We are a young company that builds packing stations for slit steel coils, and two customers are waiting for their first station.
We need a single-column manipulator that straps a flat-lying coil through its eye. It works inside the station's fence.

1. Coils: the wall lies between 290 and 1,010 mm from the column's centre. The eye is 400 mm or more, and the coil is up to 450 mm high. Its top lies 1,000 to 1,400 mm above the floor.
2. Strap: 16 x 0.5 mm high-tensile steel, breaking at 8 kN, hanging plumb from our overhead dispenser. We don't want to stock seals.
3. At least 2 kN must stay in the finished strap, and the joint must hold 4 kN.
4. Our own track closes the loop under the coil and up its outside, and follows the machine's height. We will shape its inner end to suit you.
5. The machine may press on the coil with no more than 800 N.
6. One strap in 30 seconds, on the largest coil too.
7. Space: the foot gets 700 x 600 mm on one side of the conveyor, supply lines not counted. Nothing may rise above 3,300 mm in any position.
8. Mass up to 750 kg, lifted on one hook.
9. Supplies from the line: oil at 50 bar and 18 l/min, or at 210 bar and 2 l/min; air at 6 bar; 48 V DC, 25 A; 24 V DC, 8 A. Electrics to IP54.
10. If power, oil or air fails, or a hose bursts, nothing may drop.
11. Volume: 20 machines a year. The first two must be running at customers within four months.
12. Cost: EUR 45,000 a machine, parts and assembly.

Processes and suppliers are your choice.

**Design reasoning**

**What the coil asks of the reach**

The strap must go round a wall up to 720 mm thick and 450 mm high, a loop of about 2.3 m. Something must carry it down through the eye, beyond 1,010 mm from the column. The coil tops vary by 400 mm, so the strapping head has to travel and then settle on each coil.

A portal with two columns would be stiffer, but its second foot would stand across the conveyor, where there is no room. One column with a cantilevered arm fits. The column is a 200 x 200 x 12 mm tube in S355. Suppose that the whole moving weight, 2.9 kN, hung at the lance, 1,338 mm ahead of the lift cylinder. That is 3.9 kN m on about 500,000 mm³, less than 10 MPa. Stiffness and room for the guides set the size, not strength.

**Oil to climb the column**

A chain lift would need a motor, gearbox, sprockets and a brake, and a way to catch a broken chain. The line already supplies oil, so one bought cylinder costs less. Its 50 mm bore at 40 bar gives 1,963 mm² x 4 MPa = 7.8 kN against 2.9 kN. At 150 mm/s it takes 17.7 l/min of the 18 available. Fully raised, its pins stand 1,987 mm apart. A 30 mm rod over that whole length would buckle at about 21 kN, and the cylinder's peak is 9.8 kN.

A counterbalance valve is bolted straight to the barrel, so a burst hose can't let the carriage down.

The carriage runs on twelve bought track rollers. They roll on two hardened C45 bars, 49.5 x 24.7 mm. The bars lie in grooves that are milled after the column is welded and straightened, because welding would spoil any earlier alignment. Shims set the side rollers.

**A lance with its own stroke**

A lance fixed to the arm would need 500 mm more lift. At 150 mm/s that costs 3.3 s each way, and the oil flow allows no more speed. An air cylinder moves the lance 500 mm at 400 mm/s in 1.25 s. With a 40 mm bore and 16 mm rod at 6 bar it pulls up with 630 N. A spring-applied lock of 1,400 N holds the lance when the air is gone.

**Landing on the coil**

The lift could crush a coil edge, so it must not press the head down. The head slides on a 30 mm pillar with 12 mm of float. A sprung shoe beside it touches first:

- After 25 mm of shoe travel, its sensors slow the lift to 20 mm/s.
- At 39 mm the head lands.
- At 44 mm the head's own sensor stops the lift, with 4 mm of shoe travel and 7 mm of head float to spare.

The coil then carries the head, about 510 N by estimate, the shoe's own 30 N, and two springs of 88 N each.

**Pulling on a thin strap**

A 150 mm feed wheel bends the 0.5 mm strap to about 210,000 x 0.5 / 150 = 700 MPa. A 75 mm wheel would give 1,400 MPa, more than the strap's breaking stress of 1,000 MPa.

The geared servo motor gives 300 N m at its peak, which is 4 kN on the strap, and 100 N m at 100 rpm, which feeds at 0.79 m/s. A spring and a 108:35 lever press a roller on the strap with 5 kN. On that nip alone the knurl would need a grip coefficient of 0.8. The taut strap also wraps a quarter of the wheel, which brings the need down to about 0.42.

**Closing the joint inside the head**

Without seals, the punch has to slit both layers into hooks and cut the supply strap. I estimate 22 kN for that. Air at 6 bar would need a 216 mm piston, while the gripper and punch stand only 72 mm apart. Oil at 210 bar does it with two bought 40 mm block cylinders of 25.8 kN each.

Together they put 51.6 kN on the anvil. This must not reach the coil, so the force closes within the head. A ledge on the keeper carries the anvil's tip, and two rods carry its far end. Each rod takes 51.6 x 12.5 / 67.5 / 2 = 4.8 kN. At the collar that is 4.8 kN x 18.5 mm / 399 mm³, about 220 MPa, in quenched and tempered 42CrMo4.

The anvil then withdraws 27 mm, and its tip ends 3 mm beyond the strap's edge. Gripper, punch and anvil are O1 tool steel, hardened and ground.

**Leading the strap round**

Closed channels would trap the taut strap. Open chutes would lose it while it is pushed. So each chute has sprung gates that the strap wedges aside under tension. Every groove begins wider and deeper than the last one ends, so the strap's end meets no step. The grooves are hardened and left bare.

**Pieces for twenty machines a year**

Castings or moulds would cost tooling and weeks that the first two machines don't have. The frame is laser-cut plate, mostly S235, and sawn tube, welded and painted. Guides and blocks are milled from bar, and pins are turned. Stainless sheet serves for gates and shims. Cylinders, motor, valves, rollers and sensors are bought.

**Lines to a moving arm**

One flexible carrier loops from the foot to the arm. It holds two oil hoses, one air tube, the motor cable and one bus cable. Two I/O blocks on the arm gather fifteen sensor and valve leads, which would otherwise all have to pass through the carrier. The lift's hoses stay on the fixed frame.

**Building and servicing it**

The column is welded, straightened and machined, then gets its bars and lower stops. The cylinder is pinned to the base, the carriage lowered over the column, and the upper stops fitted. The arm is dowelled and bolted on. Head and lance are built on the bench; the lance is then shimmed at the arm's tip and set plumb by two bolts. To change gripper or punch, the keeper and anvil come off first, and the tools then drop out below. Nobody may reach under the head while only oil holds it up: a steel prop must first stand between a lower stop and the carriage. It is a 50 x 30 mm bar, 555 mm long, and holds the head's underside 1,439 mm above the floor. Its foot slips over the stop's buffer, so that it can't slide off. Even if the oil pulls down, it bears 2.9 + 5.0 = 7.9 kN, about 11 MPa at the foot. Between services it is screwed to the column's back.

**Check against the brief**

- Coil wall and eye: met. The lowered lance stands between 1,017 and 1,168 mm from the column's centre: beyond the wall's 1,010 mm, and 151 mm deep in an eye of 400 mm.
- Coil height: met. The lance's strap way reaches 544 mm below the coil's top, and the coil 450 mm.
- Coil tops, 1,000 to 1,400 mm: met. The head settles from 909 mm upward, and the raised lance clears 1,592 mm.
- Strap left at 2 kN: not shown, and to be tested. The shortest loop, 1.3 m, stretches 3.1 mm at 4 kN. With the head on the coil it would give back up to 1.4 mm, which leaves 2.2 kN. But the head hangs clear while tensioning, and the anvil's share of this, 1.1 mm, grows. At 1 mm clear it would be 1.1 x (13 / 12)² = 1.3 mm, and only 1.9 kN would stay. So the lift stops at 0.3 mm: 1.1 x (12.3 / 12)² = 1.16 mm, and 2.1 kN stay. It may miss this by only 0.3 mm downward, where the head lies on the coil again, and 0.5 mm upward, where 1.1 x (12.8 / 12)² = 1.25 mm leaves just 2.0 kN. Whether sensor and lift keep within that is to be tested too. These sums also take 4 kN all round the loop. Friction at the coil's edges lowers the average, and a loss of just 0.1 kN uses up the margin. So it must be worked out before release, and a stronger feed drive and pinch spring will probably be needed.
- No seals: met. Joint at 4 kN: to be tested; I estimate 5 kN, well below the strap's 8 kN.
- Track and dispenser: the strap enters plumb between two rollers. Docking is to be tested with the station's track.
- Force on the coil: about 720 N as the head settles, by estimate. The slide's friction comes on top, so 800 N isn't proven: the head must be weighed and the force measured, and weaker shoe springs fitted if it is too high. The taut strap then pulls the head down further: it drops 12 mm over the 138 mm from the anvil to the coil's edge, which adds at least 4 kN x 12 / 138 = 350 N. With the head still lying on the coil, about 1,070 N would miss the limit. So before tensioning, the lift rises to 5.3 mm above the point where the head's sensor switched, by the cylinder's encoder. The interlock otherwise keeps the lift from rising until the anvil is out, and allows only this step. The head then hangs from the arm again, and the coil carries just the shoe and its springs, 30 + 2 x 82 = 194 N. That is to be tested together with the 2 kN, because a higher strap gives back more.
- Cycle: about 25 s estimated, to be tested.
- Foot: 610 x 530 mm of 700 x 600 mm, with the shelf that holds the flexible carrier, met. Height: 2,920 mm of 3,300 mm, at the lance rail's upper end with lift and lance both raised, met.
- Mass: the pieces add up to about 650 kg; to be weighed. I allow 6,500 N at the eye, which is 660 kg. The eye bolt carries 1,800 kg. Over the column's centre, the eye would let the machine lean about 5 degrees on the hook, because the centre of mass lies about 140 mm further forward by the pieces' masses. So the eye stands there, on a plate that overhangs the column. The plate's front M16 bolt takes 6.5 kN x 215 / 127 = 11 kN, or 70 MPa, and the plate itself sees 6.5 kN x 88 mm / 7,875 mm³, about 73 MPa. How the machine hangs is to be tested at the first lift.
- Supplies: oil, air and 24 V met. The lift takes 17.7 l/min at 40 bar, and a tool's cylinder 1,257 mm² x 25 mm/s = 1.9 l/min at 210 bar. The air cylinders are sized for 6 bar. Four oil valve coils and two air valves draw at most 5.5 A, which leaves 2.5 A for sensors and I/O blocks. At 48 V the full 1,300 W would draw 27 A, so the motor's driver is limited to 25 A, which is 1,200 W. Feeding needs little torque and tensioning runs at a crawl, so this should do; to be tested. IP54: to be tested; the motor is ordered to it.
- Nothing drops: the valve on the barrel and the rod lock provide for it; to be tested by cutting each supply.
- Four months: open until the suppliers' delivery times and our building time are added up. No piece waits for a mould or casting pattern.
- Cost: not costed, so EUR 45,000 is still open; quotes for pieces and bought units, and the assembly hours, must be summed before release. The cylinder lift, cut plate and bought units serve it.

Weak spots that stay open: the keeper's ledge sees an estimated 510 MPa at its root, and 680 MPa at its front end, so its fatigue life must be calculated and needs a test; if it falls short, the ledge must be thicker and the anvil's top higher, which costs strap tension too. The anvil runs only 1 mm above the coil, and a wrap that stands prouder will touch it. Please tell us how far your wraps stand out; above 1 mm, the anvil must run higher, which costs strap tension.

design.py (build123d, millimetres) builds the pieces and their assembly, and ends with product, the parts list, where each made piece names the folder of its shop programs. Its other words: bodies: what moves as one, the first standing still; joins: how the copies of a body hold; joints: a tree, each at 0 in the pose drawn; stops: copies that meet at the end of a range; loops: pins that close a linkage; couples: gears, screws, belts and cables; followers: pushed along until they touch; springs: their two ends; cables: drawn only; order: each copy with the way it comes from, and how far; show: about six seconds of the product at work; stands: false if it is held, hung or bolted down; mounted: what a wall, door or bench holds; along: threaded on before the wire is fixed; yearly: how many are made in a year; spec: the ratings, loads, sizes and flows of such a product; drives: what moves each axis; tools: tool points with their payload; tolerances: datums, sizes and fits that matter, by piece. Part 1 of 6:

FILE: design.py
"""Single-column manipulator that straps metal coils through the eye.

A carriage rides up the column on an oil cylinder. Its arm carries the floating strapping head, a contact shoe,
and a lance that an air cylinder drops through the coil's eye. The strap runs in the plane y = 0.
It works inside the line's fence, whose gate switch is in the stop circuit. The strap's loop is closed by the station's
own track, which runs under the coil and up its outside, and follows the lift. The strap hangs plumb from the station's
overhead dispenser, which takes back the surplus. The coil's wall lies between x = 290 and 1010.
"""
import math
from functools import cache
from math import acos, asin, atan2, copysign, cos, degrees, hypot, radians, sin, tan

from build123d import *


# Fasteners, by thread size
PITCH = {3: 0.5, 4: 0.7, 5: 0.8, 6: 1, 8: 1.25, 10: 1.5, 12: 1.75, 16: 2, 24: 3}
CLEARANCE = {3: 3.4, 4: 4.5, 5: 5.5, 6: 6.6, 8: 9, 10: 11, 12: 13.5, 16: 17.5}
CAP_HEAD = {3: 5.5, 4: 7, 5: 8.5, 6: 10, 8: 13, 10: 16, 12: 18}
HEX_KEY = {3: 2.5, 4: 3, 5: 4, 6: 5, 8: 6, 10: 8, 12: 10}
SPANNER = {8: 13, 10: 16, 12: 18, 16: 24}
HEX_HEAD = {8: 5.3, 10: 6.4, 12: 7.5, 16: 10}
LOCK_NUT = {8: (6.8, 9.2), 10: (8.4, 11.4), 12: (10.8, 14.4)}  # ISO 7040: over the hexagon, over the insert
BUTTON_HEAD = {5: 9.5, 6: 10.5, 8: 14}
SHOULDERS = {8: (6, 11, 2.6, 13, 5.5), 10: (8, 13, 2.8, 16, 7), 12: (10, 16, 3, 18, 8), 16: (12, 18, 4, 24, 10)}  # ISO 7379: thread, its length, neck, head, its height
SUNK_HEAD = 2.24  # ISO 10642 head, in thread diameters
G18, G14, G38 = (9.73, 0.907), (13.16, 1.337), (16.66, 1.337)  # ISO 228 pipe threads: diameter, pitch
DOWEL, PRESS = 12, 0.03  # a dowel's seat is reamed so much under size
LEAD_IN = 0.5

# Foot and column
BASE_T, BASE_REAR, BASE_FRONT, BASE_W = 25, 375, 235, 520
ANCHOR_D = 22  # for M20 floor anchors
ANCHORS = [(x, side * y) for x, y in ((-335, 140), (-70, 220), (195, 110)) for side in (-1, 1)]
LEVELLERS = [(x, side * y) for x, y in ((-270, 230), (210, 160)) for side in (-1, 1)]  # M16; the front pair stands ahead of the centre of mass
COLUMN, COLUMN_R, COLUMN_TOP, CAP_T = 200, 24, 2650, 20
COLUMN_WALL = 12
FACE = COLUMN / 2
GUSSET_T, GUSSET_H, GUSSET_TOE = 12, 525, 20
FRONT_GUSSET_L, FRONT_GUSSET_ANGLE, REAR_GUSSET_L, REAR_GUSSET_ANGLE = 185, 48, 300, 150
EYE_PLATE_REAR, EYE_PLATE_FRONT, EYE_PLATE_W, EYE_PLATE_T = 75, 180, 70, 30
EYE_X = 140  # over the centre of mass
EYE_PLATE_BOLTS = [(-52, 0), (52, 0)]

# Lift: guide bars, stops, switches
LIFT_DOWN, LIFT_UP = 35, 775
GUIDE_W, GUIDE_T, GUIDE_L, GUIDE_Z = 49.5, 24.7, 1448, 1850  # ground from 50 x 25 bar
GUIDE_SCREWS = [(9, 150 * (i - 4.5)) for i in range(10)]  # beside the side rollers' track
GUIDE_PAD_W, GUIDE_PAD_T, GUIDE_GROOVE, GUIDE_PLAY = 65, 8, 4, 0.05  # each bar lies in a groove, milled in a pad once the column is welded
GUIDE_Y = FACE + GUIDE_PAD_T - GUIDE_GROOVE  # the pads set the bars 4 mm off the tube
STOP_L, STOP_H, STOP_T, STOP_REACH, BUFFER_X, BUFFER_OUT = 130, 50, 55, 750, -17, 42
STOP_BOLTS = [(43 * i, 0) for i in (-1, 0, 1)]
BUFFER_D, BUFFER_H = 25, 20
PROP_L, PROP_W, PROP_T, PROP_SEAT = 555, 50, 30, 12  # for service it stands on a lower stop, and holds the carriage at 500
PROP_Y, PROP_Z, PROP_SCREWS = -45, 970, [(0, -200), (0, 200)]  # its place on the column's back, beside the lift cylinder
FLAG_L, FLAG_W, FLAG_T, FLAG_Y = 100, 25, 8, 60
FLAGS = [(-FLAG_Y, 2455), (-FLAG_Y, 2250), (FLAG_Y, 1585)]  # upper limit, slow zone, lower limit
FLAG_SCREWS = [(0, -30), (0, 30)]
LIMIT_Z, OVERTRAVEL_Z, OVERTRAVEL_X = 1660, 2615, -176
SENSOR_D, SENSOR_L, SHORT_SENSOR_L, SENSOR_GAP = 12, 70, 35, 2  # M12 x 1 barrels
OVERTRAVEL_D, OVERTRAVEL_L, OVERTRAVEL_GAP = 30, 62, 7  # its range is 22: it trips after the upper limit and 15 mm before the buffers
BRACKET_T, BRACKET_R = 4, 5
BRACKET_SCREWS = [(-40, -20), (-40, 20)]  # from the bend

# Carriage
CARRIAGE_Z, CARRIAGE_H, CARRIAGE_REAR = 1480, 650, 245
SIDE_IN, SIDE_T = 168, 15
SIDE_OUT = SIDE_IN + SIDE_T
FRONT_IN, FRONT_T = 112, 20
FRONT_OUT = FRONT_IN + FRONT_T
WINDOW_X, WINDOW_W, WINDOW_H, WINDOW_R = -56, 142, 340, 18
CROSS_X, CROSS_W, CROSS_H, LIFT_BAR_Z, TIE_BAR_Z = -188, 80, 70, 1382, 1745
CROSS_BOLTS = [(x, z) for x in (-27, 27) for z in (-18, 18)]
BLOCK_REACH, BLOCK_T, BLOCK_W, BLOCK_NECK, BLOCK_END, BLOCK_ROW = 257, 36, 125, 66, 43, 55  # from the side roller
SHIM_T = 2  # picked at assembly, to set the side rollers to the bars
BLOCK_IN = SIDE_IN - SHIM_T - BLOCK_T
SIDE_ROLLER_X, FOLLOWER_D, FOLLOWER_W, YOKE_D, YOKE_W = -11, 35, 18, 32, 15  # KR 35 and NATR 12
FOLLOWER_STUD, FOLLOWER_SHANK = 32.5, 15.5  # KR 35: the stud, and its plain part
ROLLER_PLAY = 0.08
FOLLOWER_X = (GUIDE_W + FOLLOWER_D) / 2 + ROLLER_PLAY
SIDE_ROLLER_Y = GUIDE_Y + GUIDE_T + YOKE_D / 2 + ROLLER_PLAY
BLOCK_BOLTS = [(SIDE_ROLLER_X + x, z) for x in (-20, 20) for z in (-28, 28)] + [(SIDE_ROLLER_X - 9, z) for z in (46, 67)]
CLAMP_T, SIGHT_D = 10, 28
GUARD_X, GUARD_Z, GUARD_L = 70, 1210, 235
GUARD_SCREWS = [(-22, -30), (-22, 70)]

# Lift cylinder
LUG_T, LUG_W, LUG_PIN, LUG_R = 20, 70, 55, 30
PIN_D, PIN_PLAY, EYE_W, EYE_D = 25, 0.2, 30, 50  # each pair of lugs is reamed first, and welded on a mandrel
LUG_IN = EYE_W / 2 + 0.5
LUG_OUT = LUG_IN + LUG_T
PIN_GROOVE_D, PIN_PLATE_T, PIN_PLATE_L, PIN_PLATE_W = 18, 5, 56, 24  # after DIN 15058
PIN_PLATE_SCREWS = [(-15, -22), (15, -22)]
BASE_PIN_Z, ROD_PIN_Z = BASE_T + LUG_PIN, LIFT_BAR_Z - CROSS_H / 2 - LUG_PIN
LIFT_BORE, LIFT_ROD, LIFT_TUBE, LIFT_SPARE = 50, 30, 60, 5
LIFT_CLOSED = ROD_PIN_Z - BASE_PIN_Z - LIFT_DOWN - LIFT_SPARE
HOLD_Z, HOLD_L, HOLD_W, HOLD_T, HOLD_PAD = 840, 190, 50, 30, 32  # load-holding valve on the barrel
HOLD_SCREWS, HOLD_PLUGS = [(17, 48 * i - 74) for i in range(4)] + [(-17, -50), (-17, 46)], (-50, -2, 46, 84)
HOLD_PORTS = (-12.5, 12.5)

# Arm
ARM_Z, ARM_H, ARM_W, ARM_WALL, ARM_R, ARM_END = 1255, 180, 100, 6, 12, 1076
ARM_TOP, ARM_UNDER, ARM_SIDE = ARM_Z + ARM_H / 2, ARM_Z - ARM_H / 2, ARM_W / 2
FLANGE_T, FLANGE_W, FLANGE_H, FLANGE_Z = 20, 220, 480, 1395
ARM_ROOT = FRONT_OUT + FLANGE_T
FLANGE_BOLTS = [(y, z) for y in (-82, 82) for z in (-205, -70, 70, 205)]
FLANGE_DOWELS = [(-82, -140), (82, 140)]
ARM_GUSSET, ARM_GUSSET_T, ARM_GUSSET_Y = 275, 10, 28
NEAR_HOLES = [(314, 56), (419, 50), (536, 50), (755, 42), (975, 42)]  # x, diameter
FAR_HOLES = [(500, 50), (660, 50)]
TOP_HOLES = [(760, 50), (850, 50)]  # hand holes over the head's hoses; the first lies under a cover
HAND_COVER_L, HAND_COVER_W, HAND_COVER_T, HAND_COVER_SCREWS = 90, 60, 10, [(-36, 0), (36, 0)]
NOTCH_X, NOTCH_W = 1010, 76  # the lance's way through the tip
ANGLE, ANGLE_T, ANGLE_X, TIP_Z, TIP_H = 90, 8, 1068, 1190, 300
TIP_BOLTS = (-120, 0, 120)
TIP_SHIM_T = 3  # packs picked at assembly, 0 to 6 a side: they fill the welded fork and centre the lance
PLUMB_BOLTS, PLUMB_BOLT_L = [(-112, -45), (112, -45)], 110  # they set the lance upright before its bolts are tightened

# Lance
LANCE_STROKE, LANCE_X = 500, 1150
PLATE_X, PLATE_T = 1112, 20
PLATE_HALF = ARM_SIDE + ANGLE - ANGLE_T - TIP_SHIM_T
PAD_T, PAD_L, PAD_W = 20, 70, 90
PAD_SCREWS = [(PLATE_X + PLATE_T / 2 - LANCE_X, y) for y in (-32, 32)]
NOSE_SHIM_D, NOSE_SHIM_T = 42, 1  # DIN 988 rings, picked at assembly so that the cylinder tightens with its ports to the far side
PAD_Z = TIP_Z + TIP_H / 2
AIR_Z = PAD_Z + PAD_T + NOSE_SHIM_T
AIR_BORE, AIR_ROD, AIR_TUBE, AIR_CAP, AIR_CAP_L, AIR_L, AIR_NOSE = 40, 16, 44, 48, 35, 665, 30
AIR_PISTON_Z, AIR_PISTON, AIR_STUD = 95, 30, 20
AIR_LOCK_L, AIR_LOCK_PORT_Z, AIR_ROD_PORT_Z = 90, 20, 76  # the lower cap holds a rod lock, which springs shut and air opens
REEDS = [AIR_Z + AIR_PISTON_Z + AIR_PISTON / 2 + travel for travel in (0, LANCE_STROKE)]  # over the piston's magnet at both ends
TIES, TIE_W, TIE_T, AIR_HOSE_D = (1560, 1770), 4.8, 1.2, 6
AIR_HOSE_X = (AIR_CAP + AIR_HOSE_D) / 2  # from the cylinder's axis
ROD_END_Z, COUPLING_L = 800, 62
RAIL_W, RAIL_T, RAIL_FOOT, RAIL_L = 60, 12, 400, 1245
ROLLER_D, ROLLER_FLANGE, ROLLER_SEAT, ROLLER_END_PLAY, RAIL_PLAY = 40, 48, 20, 0.2, 0.15
RAIL_X = PLATE_X - ROLLER_SEAT / 2
RAIL_FRONT, RAIL_BACK = RAIL_X - RAIL_T / 2, RAIL_X + RAIL_T / 2
LANCE_ROLLERS = [(side * ((RAIL_W + ROLLER_D) / 2 + RAIL_PLAY), z) for z in (-115, 115) for side in (-1, 1)]
AXLE_D, BUSH_D, BUSH_L, BUSH_FLANGE, BUSH_WALL = 12, 14, 7, 20, 1  # ISO 7379 shoulder screw in two flanged bushes, which take the thrust
TIP_T, TIP_FRONT, TIP_BACK, TIP_NOSE, TIP_LUG, TIP_LUG_T, TIP_TOP = 30, 1090, 1132, 317, 385, 25, 480
TIP_SCREWS, STRIKERS = (426, 462), (333, 358)

# Strap way: chutes with sprung gates, corners, and the lance's funnel
STRAP_T, STRAP_SLOT = 0.5, 17  # for 16 x 0.5 high-tensile steel strap, which breaks at 8 kN
CHUTE_L, CHUTE_PITCH, CHUTE_W, CHUTE_H, CHUTE_GROOVE = 125, 126, 25, 35, 3
MOUTH_W, MOUTH_DEPTH = 21, 4  # each groove begins wider and deeper than the last one ends
CHUTE_SCREWS, STUDS, STUD_Z = (-21, 21), (-42, 0, 42), 22
SHORT_L, SHORT_MOUTH, SHORT_SCREWS, SHORT_STUDS = 60, 10, (5, 23), (-15, 15)  # its deep mouth takes up the head's float
# A gate rocks on its heel. Its lip slants 45 degrees, so that some 80 N strip the strap from a chute.
GATE_T, GATE_LEG, GATE_LIP, GATE_ANGLE, GATE_GAP, GATE_SWING = 1.5, 30, 13, 45, 0.3, 10
GATE_HEEL, GATE_TAPER, GATE_HOLE, GATE_HOLE_SHIFT = CHUTE_H + GATE_GAP - GATE_LEG, 8, 8, 0.3
STUD_D, STUD_STEP, STUD_STOP_D, STUD_HEAD, STUD_HEAD_T, STUD_FLATS, STUD_THREAD = 7, 5.3, 8.8, 12, 3.5, 10, 8
GATE_SPRING = dict(wire=0.9, outer=11, active_coils=4, free_length=23, fitted_length=17)
*LANCE_CHUTES, FUNNEL_Z = [RAIL_FOOT + CHUTE_PITCH * (i + 0.5) for i in range(5)]
SPINE_T = 20
REAR_TRACK_X, FRONT_TRACK_X, TRACK_Z = 274, 957, 1008  # where the corners begin
REAR_CHUTES = [REAR_TRACK_X + CHUTE_PITCH * (i + 0.5) for i in range(2)]
FRONT_CHUTE = FRONT_TRACK_X - (SHORT_L + CHUTE_PITCH - CHUTE_L) / 2
CORNER_T, CORNER_L, CORNER_R, CORNER_LEAD, CORNER_TURN, CHEEK_T, CHEEK_H = 20, 72, 70, 5, 65, 2.5, 105
CORNER_TOP, CORNER_SHOULDER, CORNER_SCREWS, CHEEK_SCREWS = 48, 26, (12, 38), [(25, -21), (58, -37)]
FRONT_CORNER_L, FRONT_TURN, FRONT_SHOULDER, FRONT_CHEEK_H, FRONT_CHEEK_SCREWS = 56, 45, 9, 55, [(25, -21), (46, -31)]
FUNNEL_FLOOR, FUNNEL_R, FUNNEL_TURN, FUNNEL_NECK = 32.5, 80, 48, 31
FUNNEL_CHEEK_Z, FUNNEL_LEG, FUNNEL_FLARE, FUNNEL_ANGLE = 47, 33, 10, 20
HANGER_T, BEAM_H, REAR_STEM_X, FRONT_STEM_X = 15, 28, 412, 945

# Strapping head, under its covers
HEAD_Y, HEAD_T, HEAD_X0, HEAD_X1, HEAD_Z0, HEAD_Z1 = 35, 20, 458, 897, 954, 1150
HEAD_BACK = HEAD_Y + HEAD_T
HEAD_CHIN, HEAD_NOTCH_Z, HEAD_BEVEL = 529, 998, (30, 80)  # the plate is cut away behind the gates and round the anvil's carriers
WHEEL_X, WHEEL_Z, WHEEL_D, WHEEL_W, HUB_D = 640, 1046, 150, 18, 52  # large enough to leave no set in the strap
SHAFT_D, SHAFT_L, SHAFT_COLLAR, PILOT_D, GEARBOX, GEARBOX_L = 32, 63, 5, 90, 120, 300
RETAINER_D, RETAINER_T = 45, 6
KEY_W, KEY_H, KEY_L, KEY_SHAFT, KEY_HUB = 10, 8, 50, 5, 3.3  # DIN 6885 A
GEARBOX_SCREWS = [(x, z) for x in (-46, 46) for z in (-46, 46)]
STRAP_X = WHEEL_X - WHEEL_D / 2

# Float: the head slides on a pillar behind it, and lies on the coil with its own weight. A stop screw carries it, and keeps it from turning.
# The shoe's sensors slow the lift
HEAD_FLOAT, HEAD_SEATED, HEAD_CLEAR = 12, 5, 0.3  # before tensioning, the lift raises the head just clear of the coil
HEAD_LUG_T, HEAD_LUG_L, HEAD_LUG_H, HEAD_LUG_X, HEAD_LUG_Z, HEAD_LUG_BOLTS = 20, 150, 32, 635, 1193, [(60 * i, 0) for i in (-1, 0, 1)]
HEAD_BRACKET, HEAD_BRACKET_L, HEAD_BRACKET_X, HEAD_BRACKET_Z = 45, 190, HEAD_LUG_X - HEAD_LUG_L / 2, HEAD_Z1 + HEAD_FLOAT
HEAD_BRACKET_TOP = HEAD_BRACKET_Z + HEAD_BRACKET
PILLAR_X, PILLAR_Y = 726, ARM_SIDE + HEAD_LUG_T + HEAD_BRACKET / 2
PILLAR_D, PILLAR_PLAY, PILLAR_COLLAR, PILLAR_COLLAR_T, PILLAR_BUSH, PILLAR_BUSH_L = 30, 0.04, 34, 4, 34, 20
HEAD_SLIDE_W, HEAD_SLIDE_T, HEAD_SLIDE_L, HEAD_SLIDE_SCREWS = 45, 60, 140, [(x, z) for x in (-12.5, 12.5) for z in (-50, 50)]
HEAD_SLIDE_Z = HEAD_Z1 - HEAD_SLIDE_L / 2
HEAD_STOP_X, HEAD_STOP_L, HEAD_SENSOR_X, HEAD_SENSOR_RANGE = 605, 70, 665, 8
EAR_X, EAR_L, EAR_W, EAR_T, EAR_SCREWS = 640, 95, 55, 25, [(-12, 0), (36, 0)]
EAR_TOP = HEAD_BRACKET_TOP - HEAD_STOP_L

# Pinch: a jack screw sets the spring, and the lever presses its roller on the strap with 5 kN.
# Without strap, a screw in the lever lands on a pin and keeps the roller off the wheel's knurl.
PINCH_D, PINCH_W, PINCH_PIN, PINCH_SLOT = 35, 19, 15, 44  # NUTR 15
PINCH_GAP, GAP_SCREW_Y, GAP_SCREW_UP, GAP_SCREW_L, GAP_SCREW_OUT, GAP_PIN_L = 0.2, 21, 62, 45, 3, 40
LEVER_W, LEVER_T, LEVER_SHORT, LEVER_LONG, LEVER_TOP, LEVER_SWING, LEVER_WELL = 30, 55, 35, 108, 18, 1.9, 12
PINCH_X, LEVER_FACE = STRAP_X - PINCH_GAP - PINCH_D / 2, STRAP_X - 5
LEVER_X, PIVOT_Z = LEVER_FACE - LEVER_W / 2, WHEEL_Z - LEVER_SHORT
GAP_PIN = (LEVER_FACE + GAP_SCREW_OUT + DOWEL / 2, PIVOT_Z + GAP_SCREW_UP)
PIVOT_D, PIVOT_COLLAR, PIVOT_PLAY = 20, 4, 0.4
LEVER_Y = HEAD_Y - PIVOT_COLLAR - PIVOT_PLAY / 2
PINCH_SPRING = dict(wire=5.5, outer=28, active_coils=4.5, free_length=55, fitted_length=47)
SPRING_END = LEVER_FACE - LEVER_W + LEVER_WELL
SPRING_X, SEAT_Z = SPRING_END - PINCH_SPRING["fitted_length"], PIVOT_Z + LEVER_LONG
CUP_T, CUP_NOSE, CUP_GAP, CUP_RECESS, JACK_D, JACK_L = 6, 16, 3.9, 2, 16, 30
SEAT_T, SEAT_H, SEAT_L, SEAT_SCREWS = 22, 45, 50, (-14, 14)
SEAT_X = HEAD_X0 + SEAT_T / 2
# To thread or clear strap, the handle turns an eccentric past its centre, and the roller opens to 1.2 mm. Its knob hangs below the cover.
CAM_R, CAM_THROW, CAM_GAP, CAM_W, CAM_TURN, CAM_SPACER, CAM_SPACER_D = 14, 4, 0.8, 20, 100, 12.5, 30
CAM_END_PLAY = 1.7  # between spacer and handle: room for the head plate's thickness as rolled and painted
CAM_X = LEVER_FACE + CAM_GAP + CAM_R
HANDLE_D, HANDLE_L, HANDLE_LEAN, HANDLE_SEAT, KNOB_D, HANDLE_STOP_R, HANDLE_STOP_D, HANDLE_STOP_L = 12, 160, 24, 8, 32, 25, 8, 45

# Guides round the wheel, from its axis. The sole and its gate lead the returning end onto the anvil.
WRAP_T, WRAP_GAP, WRAP_MOUTH, WRAP_TAIL, WRAP_SINK = HEAD_Y + CHUTE_W / 2, 1.5, (-77.5, -19), -58, 6
WRAP_SOLE, WRAP_SCREWS = [(-111, -70), (77, -91.5)], [(-95, -65), (-54, -66), (60, -83)]
STRIPPER_GAP, STRIPPER_TIP, STRIPPER_TOP, STRIPPER_SCREW = 1, 26, -45, (69, -54)
SOLE_X, SOLE_L, SOLE_LEG, SOLE_HEEL, SOLE_STUDS = 623, 187, 39, 994, (53, -75)

# Sealer: sizes along x are from its middle.
SEALER_X, SEALER_L, SEALER_Z, SEALER_H, SEALER_NEAR, TOOL_PITCH = 798, 160, 939, 87, 40, 72
JAW_X, PUNCH_X, SEALER_TOP = SEALER_X - TOOL_PITCH / 2, SEALER_X + TOOL_PITCH / 2, SEALER_Z + SEALER_H
SEALER_SCREWS, SEALER_SLOT_H, FLARE_W, FLARE_L = [(-38, 74), (38, 74)], 35.5, 23, 15
WELL_REAR, KNIFE_X, WELL_FRONT, WELL_R, TOOL_W, TOOL_PLAY, TOOL_CHAMFER = -59, -13, 72, 6.5, 32, 0.03, 6.6
BUTTON_D, BUTTON_L, BUTTON_HOLE, BUTTON_DEPTH, TOOL_SCREW_Z, TOOL_SCREW_L, TOOL_ACCESS = 10, 20, 16.5, 28, -16.9, 10, 8
GREASE_X, GREASE_Z, GREASE_D = 48, 49, 3.5  # a nipple feeds each tool, whose cross holes lead on to the other walls
GREASE_NIPPLE_D = 6  # thread, major diameter
GREASE_NIPPLE_DEEP = 5.5  # length of the thread
GREASE_NIPPLE_AF = 7  # hexagon, across flats
GREASE_NIPPLE_BODY = 3  # height of the hexagon
GREASE_NIPPLE_ANGLE = 0  # the head's lean from the thread's axis
GREASE_NIPPLE_Z = 3  # height at which the head's axis leaves the thread's
GREASE_NIPPLE_OUT = 0  # along the head's axis to its foot
GREASE_NIPPLE_HEAD = 6.5  # diameter of the head's bead, which the coupler grips
RAM_L, RAM_W, RAM_H, RAM_BORE, RAM_ROD, RAM_OUT, RAM_SOCKET_Z, RAM_SOCKET_HOLE = 70, 68, 95, 40, 25, 7, 50, 22
RAM_SCREWS = [(x, y) for x in (-26.5, 26.5) for y in (-25.5, 25.5)]
JAW_STROKE, JAW_LIP, JAW_WINDOW, JAW_CHAMFER, JAW_ANGLE, RIB_H = 12, 5, 10, 3, 120, 0.6
JAW_GROOVES = [KNIFE_X - 4 * i for i in range(1, 10)]
# The joint needs no seal. Three pairs of teeth slit both layers along jogged lines, sink the near edge and raise the far one;
# each jog lies half way down its tooth, where one layer's edge stands level with the other layer. Six hooks catch there
# within 0.3 mm of slip, and hold about 5 kN.
PUNCH_STROKE, TEETH, TOOTH_H, TOOTH_CREST, TOOTH_FLANK, TOOTH_OUT = 22, (22, 38, 54), 1.4, 1, 5, 9.5
SLIT_WIDE, SLIT_NARROW, JOG, JOG_R, DIE_FLAT, DIE_PLAY = 3.5, 5.5, -3, 0.8, 2, 0.1
HEELS, HEEL_Y, HEEL_H = [(6, 14), (61, 65)], 10.5, 2 * STRAP_T + 0.1
KNIFE_L, KNIFE_PAST = 12, 0.05  # the knife meets the upper layer once the jogs have bitten, and ends just past the jaw's sill
KNIFE_BACK = STRAP_T + JAW_LIP - HEEL_H - KNIFE_PAST
KEEPER_H, KEEPER_SCREWS, KEEPER_SINK, SKID_CHAMFER = 26, [32 * i for i in range(-2, 3)], 10.5, 1
KEEPER_Y, KEEPER_DOWELS, KEEPER_DOWEL, KEEPER_DOWEL_L = -(SEALER_NEAR + TOOL_W / 2) / 2, [(-48, -33), (48, -33)], 6, 24
LEDGE_L, LEDGE_W, LEDGE_T, LEDGE_R, LEDGE_NOSE, LEDGE_PLAY = 144, 6, 6, 2, 1, 0.05
ANVIL_T, ANVIL_CLEAR, ANVIL_WAY, ANVIL_SHOULDER, ANVIL_STROKE, ANVIL_SINK = 11, 1, 148, 75, 27, 4.6  # it runs clear of the coil, on which the keeper lies
ANVIL_FACE, ANVIL_STEP_Y, ANVIL_STEP_H, ANVIL_CORNER = ANVIL_CLEAR + ANVIL_T, -9, LEDGE_T + LEDGE_PLAY - ANVIL_CLEAR, 12
RAMP_L, RAMP_H, RAMP_END = 21, 7, 12
ANVIL_WAY_H, TEETH_WAY, TEETH_WAY_H = ANVIL_FACE + 0.3, (14, 62), ANVIL_FACE + 2
ANVIL_TOP = SEALER_Z + ANVIL_FACE
SLIDERS, SLIDER_W, SLIDER_L, SLIDER_H, SLIDER_BORE_Z, SLIDER_SCREWS = (-46, 46), 30, 32, 44, 30, (-8.5, 8.5)  # the anvil's carriers
SLIDER_TAP_L = 14.5  # the drill's point stays clear of the bushes' seat
SLIDER_SHIM_T = 1  # picked at assembly, so that the anvil's tip just clears the keeper's ledge
SLIDER_Z = ANVIL_TOP + SLIDER_SHIM_T
SLIDER_ROD, SLIDER_ROD_L, SLIDER_BUSH, SLIDER_BUSH_L = 16, 63, 18, 15
SLIDER_PLAY, SLIDER_ROOT_R, SLIDER_COLLAR, SLIDER_COLLAR_T, SLIDER_THREAD_L = 0.04, 2, 26, 1.5, 16
SLIDER_SEAT, SLIDER_SEAT_L, SLIDER_GROOVE_W, SLIDER_GROOVE_D = 22, 18.5, 4.5, 19  # a rod's foot fills the tool guide's back wall and stops short of the well
DOG_SCREW_L, DOG_D, DOG_L = 16, 4, 3  # ISO 4028 M6
STOP_WASHER_HOLE, STOP_WASHER_D, STOP_WASHER_T = 8.4, 24, 2  # ISO 7093 M8
SLIDER_Y = HEAD_Y + SLIDER_ROD_L - ANVIL_STROKE - SLIDER_L / 2
COMPACT_Z, COMPACT_OUT = 1003, 1.5  # the anvil's cylinder: ISO 21287, bore 40; it has stroke to spare at both ends
COMPACT_CYLINDER_E = 54.5  # body, both ways
COMPACT_CYLINDER_LEN = 75  # body length
COMPACT_CYLINDER_TG = 38  # fixing holes apart, both ways
COMPACT_CYLINDER_RT = 6  # thread in both ends of the fixing holes
COMPACT_CYLINDER_THRU = 5.1  # fixing hole between the threads, for a long screw one size smaller
COMPACT_CYLINDER_ROD = 12  # rod diameter
COMPACT_CYLINDER_AF = 10  # across the rod's flats
COMPACT_CYLINDER_WH = 7  # rod's shoulder before the body, rod in
COMPACT_CYLINDER_KD = 8  # rod's thread
COMPACT_CYLINDER_DEEP = 14  # depth of the rod's inside thread, 0 if outside
COMPACT_CYLINDER_STUD = 0  # length of the rod's outside thread, 0 if inside
COMPACT_CYLINDER_EE = 9.73  # air port's thread diameter: M5 or G1/8 (9.73)
COMPACT_CYLINDER_PL = 8.2  # ports from the body's ends
COMPACT_CYLINDER_SEAT = 9  # centring hole in the rear face, 2 deep
COMPACT_SCREWS = [(x * COMPACT_CYLINDER_TG / 2, z * COMPACT_CYLINDER_TG / 2) for x in (-1, 1) for z in (-1, 1)]
ANVIL_YOKE_Y = HEAD_BACK + COMPACT_CYLINDER_LEN + COMPACT_CYLINDER_WH + COMPACT_OUT
ANVIL_YOKE_T, ANVIL_YOKE_W, ANVIL_YOKE_H, ANVIL_SCREWS = 20, 60, 65, (-15, 15)
# The returning end wedges the strap stop 7 degrees aside and butts on its shoulder; the taut upper layer brushes it further.
# The sensor stands clear of the head plate: its gap opens from 1 to 8 mm, and it lets go by 5.1.
TRIP_Y, TRIP_Z, TRIP_AXLE, TRIP_SEAT, TRIP_TRIPPED, TRIP_SWING = 22, 987, 8, 12, 7, 15
TRIP_BACK, TRIP_NECK, TRIP_TIP, TRIP_RAMP, TRIP_STEP, TRIP_ANGLE = 4, -11, -21, -18.5, 7.5, 90
TRIP_X, TRIP_SPRING_Z, TRIP_SENSOR_Z, TRIP_SENSOR_GAP = SEALER_X + (SEALER_L + TRIP_SEAT) / 2, 969, 1047, 1
COVER_T, STANDOFF_L, COVER_Z0, COVER_Z1, COVER_SPLIT, COVER_END, COVER_SLOPE = 2, HEAD_Y + SEALER_NEAR, 998, 1150, 700, 905, 20
COVER_SETBACK = 16  # each way, behind the shoe's guide: the covers slide out past it
COVER_NOTCH = (18, 13)  # in each, so that it floats past the shoe's pad
COVER_SKIRT, COVER_SKIRT_RUN = 30, 25  # the feed cover hangs down beside the gates' springs
COVER_Y = HEAD_Y - STANDOFF_L - COVER_T
FEED_STANDOFFS, SEALER_STANDOFF, SEALER_COVER_SCREW = [(480, 1055), (608, 1135)], (792, 1136), (850, 1012)

# Contact shoe
FLOAT_TRAVEL, FLOAT_Y, FLOATS = 48, -72, (700, 1012)
SHOE_X, SHOE_L, SHOE_T, SHOE_Z, SHOE_H, SHOE_R = 851, 430, 30, 900, 45, 12
POST_D, POST_L, POST_WELL, POST_WELL_D, POST_STOP_Z = 40, 160, 70, 22, 105
POST_R = POST_D / 2 - 0.1
# The shoe hangs on a pin in each post, one of them in a slot: it tilts, and cannot cock the posts.
TONGUE_T, TONGUE_TOP, TONGUE_L, SHOE_PIN, SHOE_PIN_Z, SHOE_HOLE, SHOE_SLOT = 16, 4, 32, 10, 25, 10.3, (-2, 6)
SHOE_POCKET_L, SHOE_POCKET_W, SHOE_POCKET_H = 60, TONGUE_T + 0.6, 37
FLOAT_PAD_T, FLOAT_PAD_L, FLOAT_GUIDE_W, FLOAT_GUIDE_T, FLOAT_GUIDE_H = 12, 80, 60, 55, 123
FLOAT_TOP, POST_Z = ARM_UNDER - FLOAT_PAD_T, SHOE_Z + SHOE_H
FLOAT_SCREWS, SHOE_SENSOR_Z, SHOE_SENSOR_GAP = [(-22, -19), (22, -19)], 1130, 0.8  # it senses aluminium at 0.4 of its range
FLOAT_SPRING = dict(wire=2, outer=20, active_coils=24, free_length=150, fitted_length=FLOAT_TOP - POST_Z - POST_L + POST_WELL)

# Infeed stand on the arm
INFEED_X0, INFEED_X1, INFEED_W, INFEED_T, INFEED_SEAT = 540, 705, 76, 10, 30
INFEED_Z = ARM_TOP + INFEED_T
INFEED_SCREWS = [(x, -24) for x in (555, 622, 690)]
INFEED_ROLLERS = [(STRAP_X + way * (ROLLER_D / 2 + 1), z) for way, z in ((1, 1570), (-1, 1470))]  # the strap runs straight between them
STRAP_TUBE_D, STRAP_TUBE_WALL, STRAP_TUBE_Z, STRAP_TUBE_L = 22, 2, 1157, 223
STRAP_SENSOR_Z, TAB_X, TAB_T, TAB_W = 1515, 590, 10, 36

# Valves at the foot
MANIFOLD_X, MANIFOLD_Z, MANIFOLD_W, MANIFOLD_T, MANIFOLD_H = 28, 488, 90, 60, 166
MANIFOLD_SCREWS = [(x, z) for x in (-30, 26) for z in (-28, 28)]
STATION_X, STATIONS = -8, (56, 0, -56)  # lift, gripper, punch
NG6_SCREWS = [(x, z) for x in (-20.25, 20.25) for z in (-15.5, 15.5)]  # ISO 4401-03
WORK_PORTS = [(x, y) for x in (-22, 18) for y in (17, 44)]  # across, out from the column
PRESSURE_SWITCH_D, PRESSURE_SWITCH_L = 27, 50  # in the gripper's and the punch's lines
PIPE_D, PIPE_WALL, PIPE_R, PIPE_Z, PIPE_OUT, PIPE_GRIP, UNION_L = 16, 2, 35, 60, 70, 14, 32
RETURN_X, PRESSURE_X, PIPE_Y = MANIFOLD_X - 28, MANIFOLD_X + 30, -FACE - MANIFOLD_T / 2
PIPE_TOP = MANIFOLD_Z - MANIFOLD_H / 2 - UNION_L + PIPE_GRIP
BALL_VALVE_Z, BALL_VALVE_L = 150, 84
PIPE_CLAMP_X, PIPE_CLAMP_Z, PIPE_CLAMP_L, PIPE_CLAMP_T, PIPE_CLAMP_GAP = (RETURN_X + PRESSURE_X) / 2, 215, 86, 15, 1
REGULATOR_X, REGULATOR_Z, REGULATOR, REGULATOR_PLATE_T = -134, 620, 50, 8
REGULATOR_SCREWS, REGULATOR_PLATE_SCREWS = [(-17, 17), (17, -17)], [(80, -10), (80, 35)]

# Carrier, boxes and blocks
CARRIER_D, CARRIER_THREAD, CARRIER_END_L = 52, 50, 55
CARRIER_FOOT, CARRIER_ARM = (112, -230, 830), (500, -100, ARM_TOP + BRACKET_T)
CARRIER_LOOP, CARRIER_R = (182, 1835), 175
SHELF_T, SHELF_R = 6, 8
CARRIER_SHELF_X, CARRIER_PLATE_SCREWS = 40, [(-18, 80), (18, 80), (0, 120)]
BOX_Z, BOX_W, BOX_H, BOX_T, BOX_WALL, BOX_LID = 800, 160, 200, 80, 5, 6
BOX_SCREWS = [(x, z) for x in (-70, 70) for z in (-110, 110)]  # through lugs, outside the gasket
BOX_LID_SCREWS = [(x, z) for x in (-72, 72) for z in (-92, 92)]
BOX_GLANDS = [(26 * (i - 2), out) for out in (24, 56) for i in range(5)]
BOX_SIDE_GLANDS = [(-27, 40), (27, 40)]
TERMINAL_SCREWS, TERMINAL_L, TERMINAL_H, TERMINAL_BOSS = [(-67, 0), (67, 0)], 116, 60, 10
COLUMN_GLANDS = (630, 2590)  # the overtravel cable runs inside the column
IO_X, IO_ROWS, IO_L, IO_W, IO_T = 290, (34, -34), 200, 60, 28
IO_SCREWS = [(-90, 0), (90, 0)]
IO_PORTS = [(30 * i - 60, z) for z in (-15, 15) for i in range(4)] + [(62, -15), (62, 15)]  # eight for sensors and valves, two for the bus
AIR_VALVES, AIR_VALVE_SCREWS = (765, 925), [(-8, -9), (8, -9)]  # anvil, lance
SPLITTER_X, SPLITTER, SPLITTER_SCREWS, SPLITTER_PORTS = 630, 25, [(0, -38), (0, 38)], (-24, 0, 24)
GROMMET_HOLE, GROMMET_WALL, GROMMET_LIP = 32, 4, 3  # where the oil hoses and the rear shoe sensor's lead leave the arm
PLUG_L, PLUG_GRIP, GLAND_L = 42, 8, 22
ADAPTER_L, CONE_D, CONE_GRIP, HOSE_END_L, HEAD_HOSE_D, LIFT_HOSE_D = 19, 16, 9, 42, 9, 14  # ISO 8434-1, 10 L: M16 x 1.5 swivel nuts
LIFT_HOSE_MIDDLES = [(-210, -230, 655), (-350, -230, 660)]  # between each hose's two bows; DN 8 bends no tighter than R115
POWER_PLUG_D, POWER_PLUG_L = 23, 56  # M23 x 1
FLOOR_PLUGS = [(-480, -330), (-760, -300)]
FLOOR_COUPLER = (-330, -345)

LOW = (Align.CENTER, Align.CENTER, Align.MIN)
HIGH = (Align.CENTER, Align.CENTER, Align.MAX)


# Frames, named for the way that their z points. Side frames keep their y upright.
def frame(x_dir, z_dir):
    return lambda x=0, y=0, z=0: Location(Plane((x, y, z), x_dir, z_dir))


up, down = frame((1, 0, 0), (0, 0, 1)), frame((1, 0, 0), (0, 0, -1))
near, far = frame((1, 0, 0), (0, -1, 0)), frame((-1, 0, 0), (0, 1, 0))
ahead, behind = frame((0, 1, 0), (1, 0, 0)), frame((0, -1, 0), (-1, 0, 0))
far_flipped = frame((1, 0, 0), (0, 1, 0))


def spots(place, points, height=0):
    """Places on a frame's xy plane, or so far above it."""
    return [place * Pos(u, v, height) for u, v in points]


# Features. Each works on the part that is being built; a hole goes in along its place's -z.
def drill(places, d, depth):
    with Locations(*places):
        Cylinder(d / 2, depth, align=HIGH, mode=Mode.SUBTRACT)


def tap(places, d, depth, pitches=3):
    """A blind thread, with its core drilled so many pitches deeper."""
    drill(places, d, depth)
    drill(places, round(d - PITCH[d] + 0.01, 1), depth + pitches * PITCH[d])


def countersink(places, d, depth):
    drill(places, CLEARANCE[d], depth)
    with Locations(*places):
        Cone(d / 2, SUNK_HEAD * d / 2, (SUNK_HEAD - 1) * d / 2, align=HIGH, mode=Mode.SUBTRACT)


def ream(places, d, depth):
    """A fitted hole with a lead-in."""
    drill(places, d, depth)
    with Locations(*places):
        Cone(d / 2, d / 2 + LEAD_IN, LEAD_IN, align=HIGH, mode=Mode.SUBTRACT)


def boss(places, d, height):
    with Locations(*places):
        Cylinder(d / 2, height, align=LOW)


def hexagon(place, flats, height, mode=Mode.ADD):
    extrude(place * six_sides(flats), height, dir=Plane(place).z_dir, mode=mode)


def six_sides(flats):
    with BuildSketch(mode=Mode.PRIVATE) as sketch:
        RegularPolygon(flats / 2, 6, major_radius=False)
    return sketch.sketch


def outline(*corners):
    """A sketch through corners (x, y), or (x, y, radius) where one is rounded."""
    with BuildSketch(mode=Mode.PRIVATE) as sketch:
        Polygon(*[c[:2] for c in corners], align=None)
        for x, y, radius in (c for c in corners if len(c) == 3):
            fillet(sketch.vertices().sort_by_distance((x, y, 0))[0], radius)
    return sketch.sketch


def oblong(x0, x1, y0, y1, radius=0):
    return outline(*[(x, y, radius) if radius else (x, y) for x, y in ((x0, y0), (x1, y0), (x1, y1), (x0, y1))])


def slab(sketch, thickness, z=0, mode=Mode.ADD):
    extrude(Pos(0, 0, z) * sketch, thickness, dir=(0, 0, 1), mode=mode)


def vee(place, length, depth, angle):
    """A groove along its place's y, as a chamfer mill of that angle cuts it."""
    half = depth * tan(radians(angle / 2))
    extrude(place * Plane.XZ.location * outline((0, -depth), (half, 0), (-half, 0)), length / 2, dir=Plane(place).y_dir, both=True, mode=Mode.SUBTRACT)


def turned(*profile):
    """Revolves (radius, z) corners about z."""
    revolve(Plane.XZ * outline(*profile), Axis.Z)


def fold(base, flange, t, radius, angle=90):
    """Sheet with one bend along y. The base lies at x <= 0; the flange, drawn at x >= 0, folds up. Gives the flange's frame."""
    y0, y1 = (f(v.Y for v in flange.vertices() if abs(v.X) < 1e-6) for f in (min, max))
    hinge = Pos(0, 0, t + radius) * Rot(0, -angle, 0) * Pos(0, 0, -t - radius)
    slab(base, t)
    revolve(Plane.YZ * oblong(y0, y1, 0, t), Axis((0, 0, t + radius), (0, -1, 0)), angle)
    extrude(hinge * flange, t, dir=Plane(hinge).z_dir)
    return hinge


# ---------------------------------------------------------------- Where things are screwed to the column and the arm

GUIDE_PADS, GUIDES = ([near(0, -y, GUIDE_Z), far_flipped(0, y, GUIDE_Z)] for y in (FACE, GUIDE_Y))
LOWER_STOPS = [near(0, -FACE, GUIDE_Z - STOP_REACH), far(0, FACE, GUIDE_Z - STOP_REACH)]
UPPER_STOPS = [side(0, way * FACE, GUIDE_Z + STOP_REACH) * Rot(0, 0, 180) for side, way in ((near, -1), (far, 1))]
FLAG_PLACES = [ahead(FACE, y, z) for y, z in FLAGS]
BEND = BRACKET_T + BRACKET_R
OVERTRAVEL_BRACKET = behind(-FACE, 0, OVERTRAVEL_Z - BEND) * Rot(0, 0, 90)
SHELF = near(CARRIER_SHELF_X, -FACE, CARRIER_FOOT[2] - SHELF_T - SHELF_R) * Rot(0, 0, 90)
PROP = behind(-FACE, PROP_Y, PROP_Z)
MANIFOLD, REGULATOR_PLATE, BOX = near(MANIFOLD_X, -FACE, MANIFOLD_Z), near(REGULATOR_X, -FACE, REGULATOR_Z), far(0, FACE, BOX_Z)
IO_BLOCKS, SPLITTER_PLACE = [far(IO_X, ARM_SIDE, ARM_Z + z) for z in IO_ROWS], near(SPLITTER_X, -ARM_SIDE, ARM_Z)
ANVIL_VALVE, LANCE_VALVE = far_flipped(AIR_VALVES[0], ARM_SIDE, ARM_Z), far(AIR_VALVES[1], ARM_SIDE, ARM_Z)
CARRIER_PLATE, HAND_COVER = up(*CARRIER_ARM[:2], ARM_TOP), up(TOP_HOLES[0][0], 0, ARM_TOP)


def each(places, points, height=0):
    return [spot for place in places for spot in spots(place, points, height)]


def raised(places, height):
    return [place * Pos(0, 0, height) for place in places]


GUIDE_HOLES, STOP_HOLES, FLAG_HOLES = each(GUIDES, GUIDE_SCREWS), each(LOWER_STOPS + UPPER_STOPS, STOP_BOLTS), each(FLAG_PLACES, FLAG_SCREWS)
OVERTRAVEL_HOLES, SHELF_HOLES = spots(OVERTRAVEL_BRACKET, BRACKET_SCREWS), spots(SHELF, BRACKET_SCREWS)
PROP_HOLES = spots(PROP, PROP_SCREWS)
MANIFOLD_HOLES, REGULATOR_PLATE_HOLES = spots(MANIFOLD, MANIFOLD_SCREWS), spots(REGULATOR_PLATE, REGULATOR_PLATE_SCREWS)
BOX_HOLES, COLUMN_GLAND_HOLES = spots(BOX, BOX_SCREWS), [far(0, FACE, COLUMN_GLANDS[0]), behind(-FACE, 55, COLUMN_GLANDS[1])]

INFEED_HOLES, CARRIER_PLATE_HOLES = spots(up(z=ARM_TOP), INFEED_SCREWS), spots(CARRIER_PLATE, CARRIER_PLATE_SCREWS)
IO_HOLES, SPLITTER_HOLES = each(IO_BLOCKS, IO_SCREWS), spots(SPLITTER_PLACE, SPLITTER_SCREWS)
GROMMETS = [down(x, y, ARM_UNDER) for x, y in ((JAW_X, 0), (PUNCH_X, 0), (FLOATS[0], 6))]
CABLE_GROMMETS = [near(x, -ARM_SIDE, ARM_Z) for x, _ in NEAR_HOLES[1:3]] + [far(x, ARM_SIDE, ARM_Z) for x, _ in FAR_HOLES]
PIPE_CLAMP_HOLE = near(PIPE_CLAMP_X, -FACE, PIPE_CLAMP_Z + PIPE_CLAMP_T / 2)
AIR_VALVE_HOLES = each([ANVIL_VALVE, LANCE_VALVE], AIR_VALVE_SCREWS)


# ---------------------------------------------------------------- Column

def make_base_plate():
    with BuildPart() as plate:
        slab(oblong(-BASE_REAR, BASE_FRONT, -BASE_W / 2, BASE_W / 2, 5), BASE_T)
        drill(spots(up(), ANCHORS, BASE_T), ANCHOR_D, BASE_T)
        drill(spots(up(), LEVELLERS, BASE_T), 16, BASE_T)
        drill([up(z=BASE_T)], 30, BASE_T)  # vents and drains the column
    return plate.part


def make_column():
    """Origin at the middle of its foot."""
    with BuildPart() as column:
        with BuildSketch():
            RectangleRounded(COLUMN, COLUMN, COLUMN_R)
            RectangleRounded(COLUMN - 2 * COLUMN_WALL, COLUMN - 2 * COLUMN_WALL, COLUMN_R - COLUMN_WALL, mode=Mode.SUBTRACT)
        extrude(amount=COLUMN_TOP - BASE_T)
        for d, places in (
            (16, COLUMN_GLAND_HOLES),
            (10, each(GUIDE_PADS, GUIDE_SCREWS)),
            (12, STOP_HOLES),
            (8, MANIFOLD_HOLES + REGULATOR_PLATE_HOLES + SHELF_HOLES + OVERTRAVEL_HOLES + PROP_HOLES + [PIPE_CLAMP_HOLE]),
            (6, FLAG_HOLES + BOX_HOLES),
        ):
            drill([Pos(0, 0, -BASE_T) * place for place in places], d, COLUMN_WALL + 1)
    return column.part


def foot_gusset(length):
    with BuildPart() as gusset:
        slab(outline((0, 0), (length, 0), (length, GUSSET_TOE), (GUSSET_TOE, GUSSET_H), (0, GUSSET_H)), GUSSET_T)
    return gusset.part


def make_front_gusset():
    return foot_gusset(FRONT_GUSSET_L)


def make_rear_gusset():
    return foot_gusset(REAR_GUSSET_L)


def make_column_cap():
    with BuildPart() as cap:
        slab(oblong(-FACE, FACE, -FACE, FACE, COLUMN_R), CAP_T)
        drill(spots(up(), EYE_PLATE_BOLTS, CAP_T), 16, CAP_T)
    return cap.part


def make_eye_plate():
    with BuildPart() as plate:
        slab(oblong(-EYE_PLATE_REAR, EYE_PLATE_FRONT, -EYE_PLATE_W / 2, EYE_PLATE_W / 2, 10), EYE_PLATE_T)
        drill(spots(up(), EYE_PLATE_BOLTS, EYE_PLATE_T), CLEARANCE[16], EYE_PLATE_T)
        drill([up(EYE_X, 0, EYE_PLATE_T)], 24, EYE_PLATE_T)  # DIN 580 M24
    return plate.part


def make_guide_pad():
    """Its threads run on into the column's wall."""
    with BuildPart() as pad:
        Box(GUIDE_PAD_W, GUIDE_L, GUIDE_PAD_T, align=LOW)
        with Locations((0, 0, GUIDE_PAD_T)):
            Box(GUIDE_W + GUIDE_PLAY, GUIDE_L, GUIDE_GROOVE, align=HIGH, mode=Mode.SUBTRACT)
        drill(spots(up(), GUIDE_SCREWS, GUIDE_PAD_T), 10, GUIDE_PAD_T)
    return pad.part


def make_guide_bar():
    with BuildPart() as bar:
        Box(GUIDE_W, GUIDE_L, GUIDE_T, align=LOW)
        countersink(spots(up(), GUIDE_SCREWS, GUIDE_T), 10, GUIDE_T)
    return bar.part


def make_stop_block():
    """Its +y face looks at the carriage; the buffer's thread is there twice, mirrored, so that one block serves all four places."""
    with BuildPart() as block:
        Box(STOP_L, STOP_H, STOP_T, align=LOW)
        drill(spots(up(), STOP_BOLTS, STOP_T), CLEARANCE[12], STOP_T)
        tap([far(x, STOP_H / 2, BUFFER_OUT) for x in (BUFFER_X, -BUFFER_X)], 6, 20)
    return block.part


def make_service_prop():
    """Its foot, at -y, slips over a lower stop's buffer."""
    with BuildPart() as prop:
        Box(PROP_W, PROP_L, PROP_T, align=LOW)
        drill([near(0, -PROP_L / 2, PROP_SEAT)], BUFFER_D + 1, BUFFER_H + 2)
        drill(spots(up(), PROP_SCREWS, PROP_T), CLEARANCE[8], PROP_T)
    return prop.part


def make_limit_flag():
    with BuildPart() as flag:
        Box(FLAG_W, FLAG_L, FLAG_T, align=LOW)
        countersink(spots(up(), FLAG_SCREWS, FLAG_T), 6, FLAG_T)
    return flag.part


def make_overtravel_bracket():
    reach = -OVERTRAVEL_X - FACE - BRACKET_T - BRACKET_R
    with BuildPart() as bracket:
        flange = fold(outline((0, -35), (0, 35), (-55, 35, 6), (-55, -35, 6)),
                      outline((0, -35), (25, -35), (reach + 24, -24, 6), (reach + 24, 24, 6), (25, 35), (0, 35)), BRACKET_T, BRACKET_R)
        drill(spots(up(), BRACKET_SCREWS, BRACKET_T), CLEARANCE[8], BRACKET_T)
        drill([flange * Pos(reach, 0, BRACKET_T)], OVERTRAVEL_D + 0.5, BRACKET_T)
    return bracket.part


def make_carrier_shelf():
    reach, side = -CARRIER_FOOT[1] - FACE - SHELF_T - SHELF_R, CARRIER_SHELF_X - CARRIER_FOOT[0]
    with BuildPart() as shelf:
        flange = fold(outline((0, -60), (0, 35), (-55, 35, 6), (-55, -60, 6)),
                      outline((0, -60), (20, -60), (reach - 35, side - 40, 15), (reach + 40, side - 40, 15), (reach + 40, side + 40, 15), (25, 35), (0, 35)),
                      SHELF_T, SHELF_R)
        drill(spots(up(), BRACKET_SCREWS, SHELF_T), CLEARANCE[8], SHELF_T)
        drill([flange * Pos(reach, side, SHELF_T)], CARRIER_THREAD + 0.5, SHELF_T)
    return shelf.part


def make_regulator_plate():
    with BuildPart() as plate:
        slab(outline((-32, -32, 6), (100, -32, 6), (100, 55, 6), (55, 55, 6), (-32, 32, 6)), REGULATOR_PLATE_T)
        drill(spots(up(), REGULATOR_PLATE_SCREWS, REGULATOR_PLATE_T), CLEARANCE[8], REGULATOR_PLATE_T)
        drill(spots(up(), REGULATOR_SCREWS, REGULATOR_PLATE_T), 5, REGULATOR_PLATE_T)
    return plate.part


def make_cylinder_lug():
    """Origin at the pin."""
    with BuildPart() as lug:
        with BuildSketch():
            Circle(LUG_R)
            Polygon((-LUG_W / 2, -LUG_PIN), (LUG_W / 2, -LUG_PIN), (LUG_R, 0), (-LUG_R, 0), align=None)
        extrude(amount=LUG_T)
        ream([up(z=LUG_T)], PIN_D, LUG_T)
        drill(spots(up(), PIN_PLATE_SCREWS, LUG_T), 6, LUG_T)
    return lug.part


def make_cylinder_pin():
    """Origin midway between the lugs."""
    r, root, tail = (PIN_D - PIN_PLAY) / 2, PIN_GROOVE_D / 2, -LUG_OUT - 3
    low, high = LUG_OUT - 0.2, LUG_OUT + PIN_PLATE_T + 0.2
    with BuildPart() as pin:
        turned((0, tail), (r - 1, tail), (r, tail + 1), (r, low), (root, low), (root, high), (r, high), (r, high + 4), (r - 1, high + 5), (0, high + 5))
    return pin.part


def make_pin_plate():
    """Origin at the pin, in whose groove its edge lies."""
    edge = -PIN_GROOVE_D / 2 - 0.5
    with BuildPart() as plate:
        slab(oblong(-PIN_PLATE_L / 2, PIN_PLATE_L / 2, edge - PIN_PLATE_W, edge, 3), PIN_PLATE_T)
        drill(spots(up(), PIN_PLATE_SCREWS, PIN_PLATE_T), CLEARANCE[6], PIN_PLATE_T)
    return plate.part


def pipe(drop, bent=True):
    """16 x 2 line for 24 degree cutting-ring unions. It runs down from the origin, and then out to -y."""
    with BuildPart() as tube:
        with BuildLine():
            if bent:
                FilletPolyline((0, 0, 0), (0, 0, -drop), (0, -PIPE_OUT, -drop), radius=PIPE_R)
            else:
                Line((0, 0, 0), (0, 0, -drop))
        with BuildSketch():
            Circle(PIPE_D / 2)
            Circle(PIPE_D / 2 - PIPE_WALL, mode=Mode.SUBTRACT)
        sweep()
    return tube.part


RETURN_DROP = PIPE_TOP - PIPE_Z
PRESSURE_DROP = PIPE_TOP - (BALL_VALVE_Z + BALL_VALVE_L / 2 - PIPE_GRIP)
ELBOW_DROP = BALL_VALVE_Z - BALL_VALVE_L / 2 + PIPE_GRIP - PIPE_Z


def make_return_pipe():
    return pipe(RETURN_DROP)


def make_pressure_pipe():
    return pipe(PRESSURE_DROP, bent=False)


def make_pressure_elbow():
    return pipe(ELBOW_DROP)


def make_pipe_clamp():
    """One half; its back lies on y = 0. A pair holds both pipes against the pull on their couplers."""
    seat = -PIPE_Y - FACE
    with BuildPart() as half:
        slab(oblong(-PIPE_CLAMP_L / 2, PIPE_CLAMP_L / 2, 0, seat - PIPE_CLAMP_GAP / 2), PIPE_CLAMP_T)
        drill([up(x - PIPE_CLAMP_X, seat, PIPE_CLAMP_T) for x in (RETURN_X, PRESSURE_X)], PIPE_D, PIPE_CLAMP_T)
        drill([near(0, 0, PIPE_CLAMP_T / 2)], CLEARANCE[8], seat)
    return half.part


# ---------------------------------------------------------------- Carriage

def make_side_plate():
    """Origin on the column's axis, at half height."""
    with BuildPart() as plate:
        slab(outline((-CARRIAGE_REAR, -CARRIAGE_H / 2, 12), (FRONT_OUT, -CARRIAGE_H / 2), (FRONT_OUT, CARRIAGE_H / 2), (-CARRIAGE_REAR, CARRIAGE_H / 2, 12)), SIDE_T)
        with BuildSketch():
            with Locations((WINDOW_X, 0)):
                RectangleRounded(WINDOW_W, WINDOW_H, WINDOW_R)
        extrude(amount=SIDE_T, mode=Mode.SUBTRACT)
        for z in (LIFT_BAR_Z, TIE_BAR_Z):
            drill(spots(up(CROSS_X, z - CARRIAGE_Z), CROSS_BOLTS, SIDE_T), CLEARANCE[10], SIDE_T)
        for way in (-1, 1):
            drill([up(x, way * (BLOCK_REACH - z), SIDE_T) for x, z in BLOCK_BOLTS], CLEARANCE[8], SIDE_T)
            drill([up(SIDE_ROLLER_X, way * BLOCK_REACH, SIDE_T)], SIGHT_D, SIDE_T)
        drill(spots(up(GUARD_X - BRACKET_T - BRACKET_R, GUARD_Z - CARRIAGE_Z), GUARD_SCREWS, SIDE_T), 6, SIDE_T)
    return plate.part


def make_front_plate():
    with BuildPart() as plate:
        Box(2 * SIDE_IN, CARRIAGE_H, FRONT_T, align=LOW)
        pad = up(0, FLANGE_Z - CARRIAGE_Z, FRONT_T)
        drill(spots(pad, FLANGE_BOLTS), 16, FRONT_T)
        ream(spots(pad, FLANGE_DOWELS), DOWEL - PRESS, FRONT_T)
        drill([up(y, LIMIT_Z - CARRIAGE_Z, FRONT_T) for y in (-FLAG_Y, FLAG_Y)], SENSOR_D, FRONT_T)
    return plate.part


def make_cross_bar():
    with BuildPart() as bar:
        Box(CROSS_W, 2 * SIDE_IN, CROSS_H)
        tap(spots(near(y=-SIDE_IN), CROSS_BOLTS) + spots(far(y=SIDE_IN), CROSS_BOLTS), 10, 22)
    return bar.part


def roller_block(hand):
    """Origin on the guide bar's middle, level with the side roller."""
    middle, top, shoulder = hand * SIDE_ROLLER_X, BLOCK_ROW + 22, BLOCK_ROW - 18
    with BuildPart() as block:
        slab(outline((middle - BLOCK_NECK / 2, -BLOCK_END, 3), (middle + BLOCK_NECK / 2, -BLOCK_END, 3), (middle + BLOCK_NECK / 2, shoulder, 8),
                     (BLOCK_W / 2, shoulder, 3), (BLOCK_W / 2, top, 3), (-BLOCK_W / 2, top, 3), (-BLOCK_W / 2, shoulder, 3),
                     (middle - BLOCK_NECK / 2, shoulder, 8)), BLOCK_T)
        slab(oblong(middle - YOKE_W / 2 - 0.2, middle + YOKE_W / 2 + 0.2, -22, 22, 6.5), BLOCK_T, mode=Mode.SUBTRACT)
        tap([up(hand * x, z, BLOCK_T) for x, z in BLOCK_BOLTS], 8, 18)
        drill([up(x, BLOCK_ROW, BLOCK_T) for x in (-FOLLOWER_X, FOLLOWER_X)], 16, BLOCK_T)  # KR 35: 16 H7 for the shank, then M16 x 1.5
        ream([ahead(middle + BLOCK_NECK / 2, 0, SIDE_ROLLER_Y - BLOCK_IN)], DOWEL - PRESS, BLOCK_NECK)
    return block.part


def make_right_roller_block():
    return roller_block(1)


def make_left_roller_block():
    return roller_block(-1)
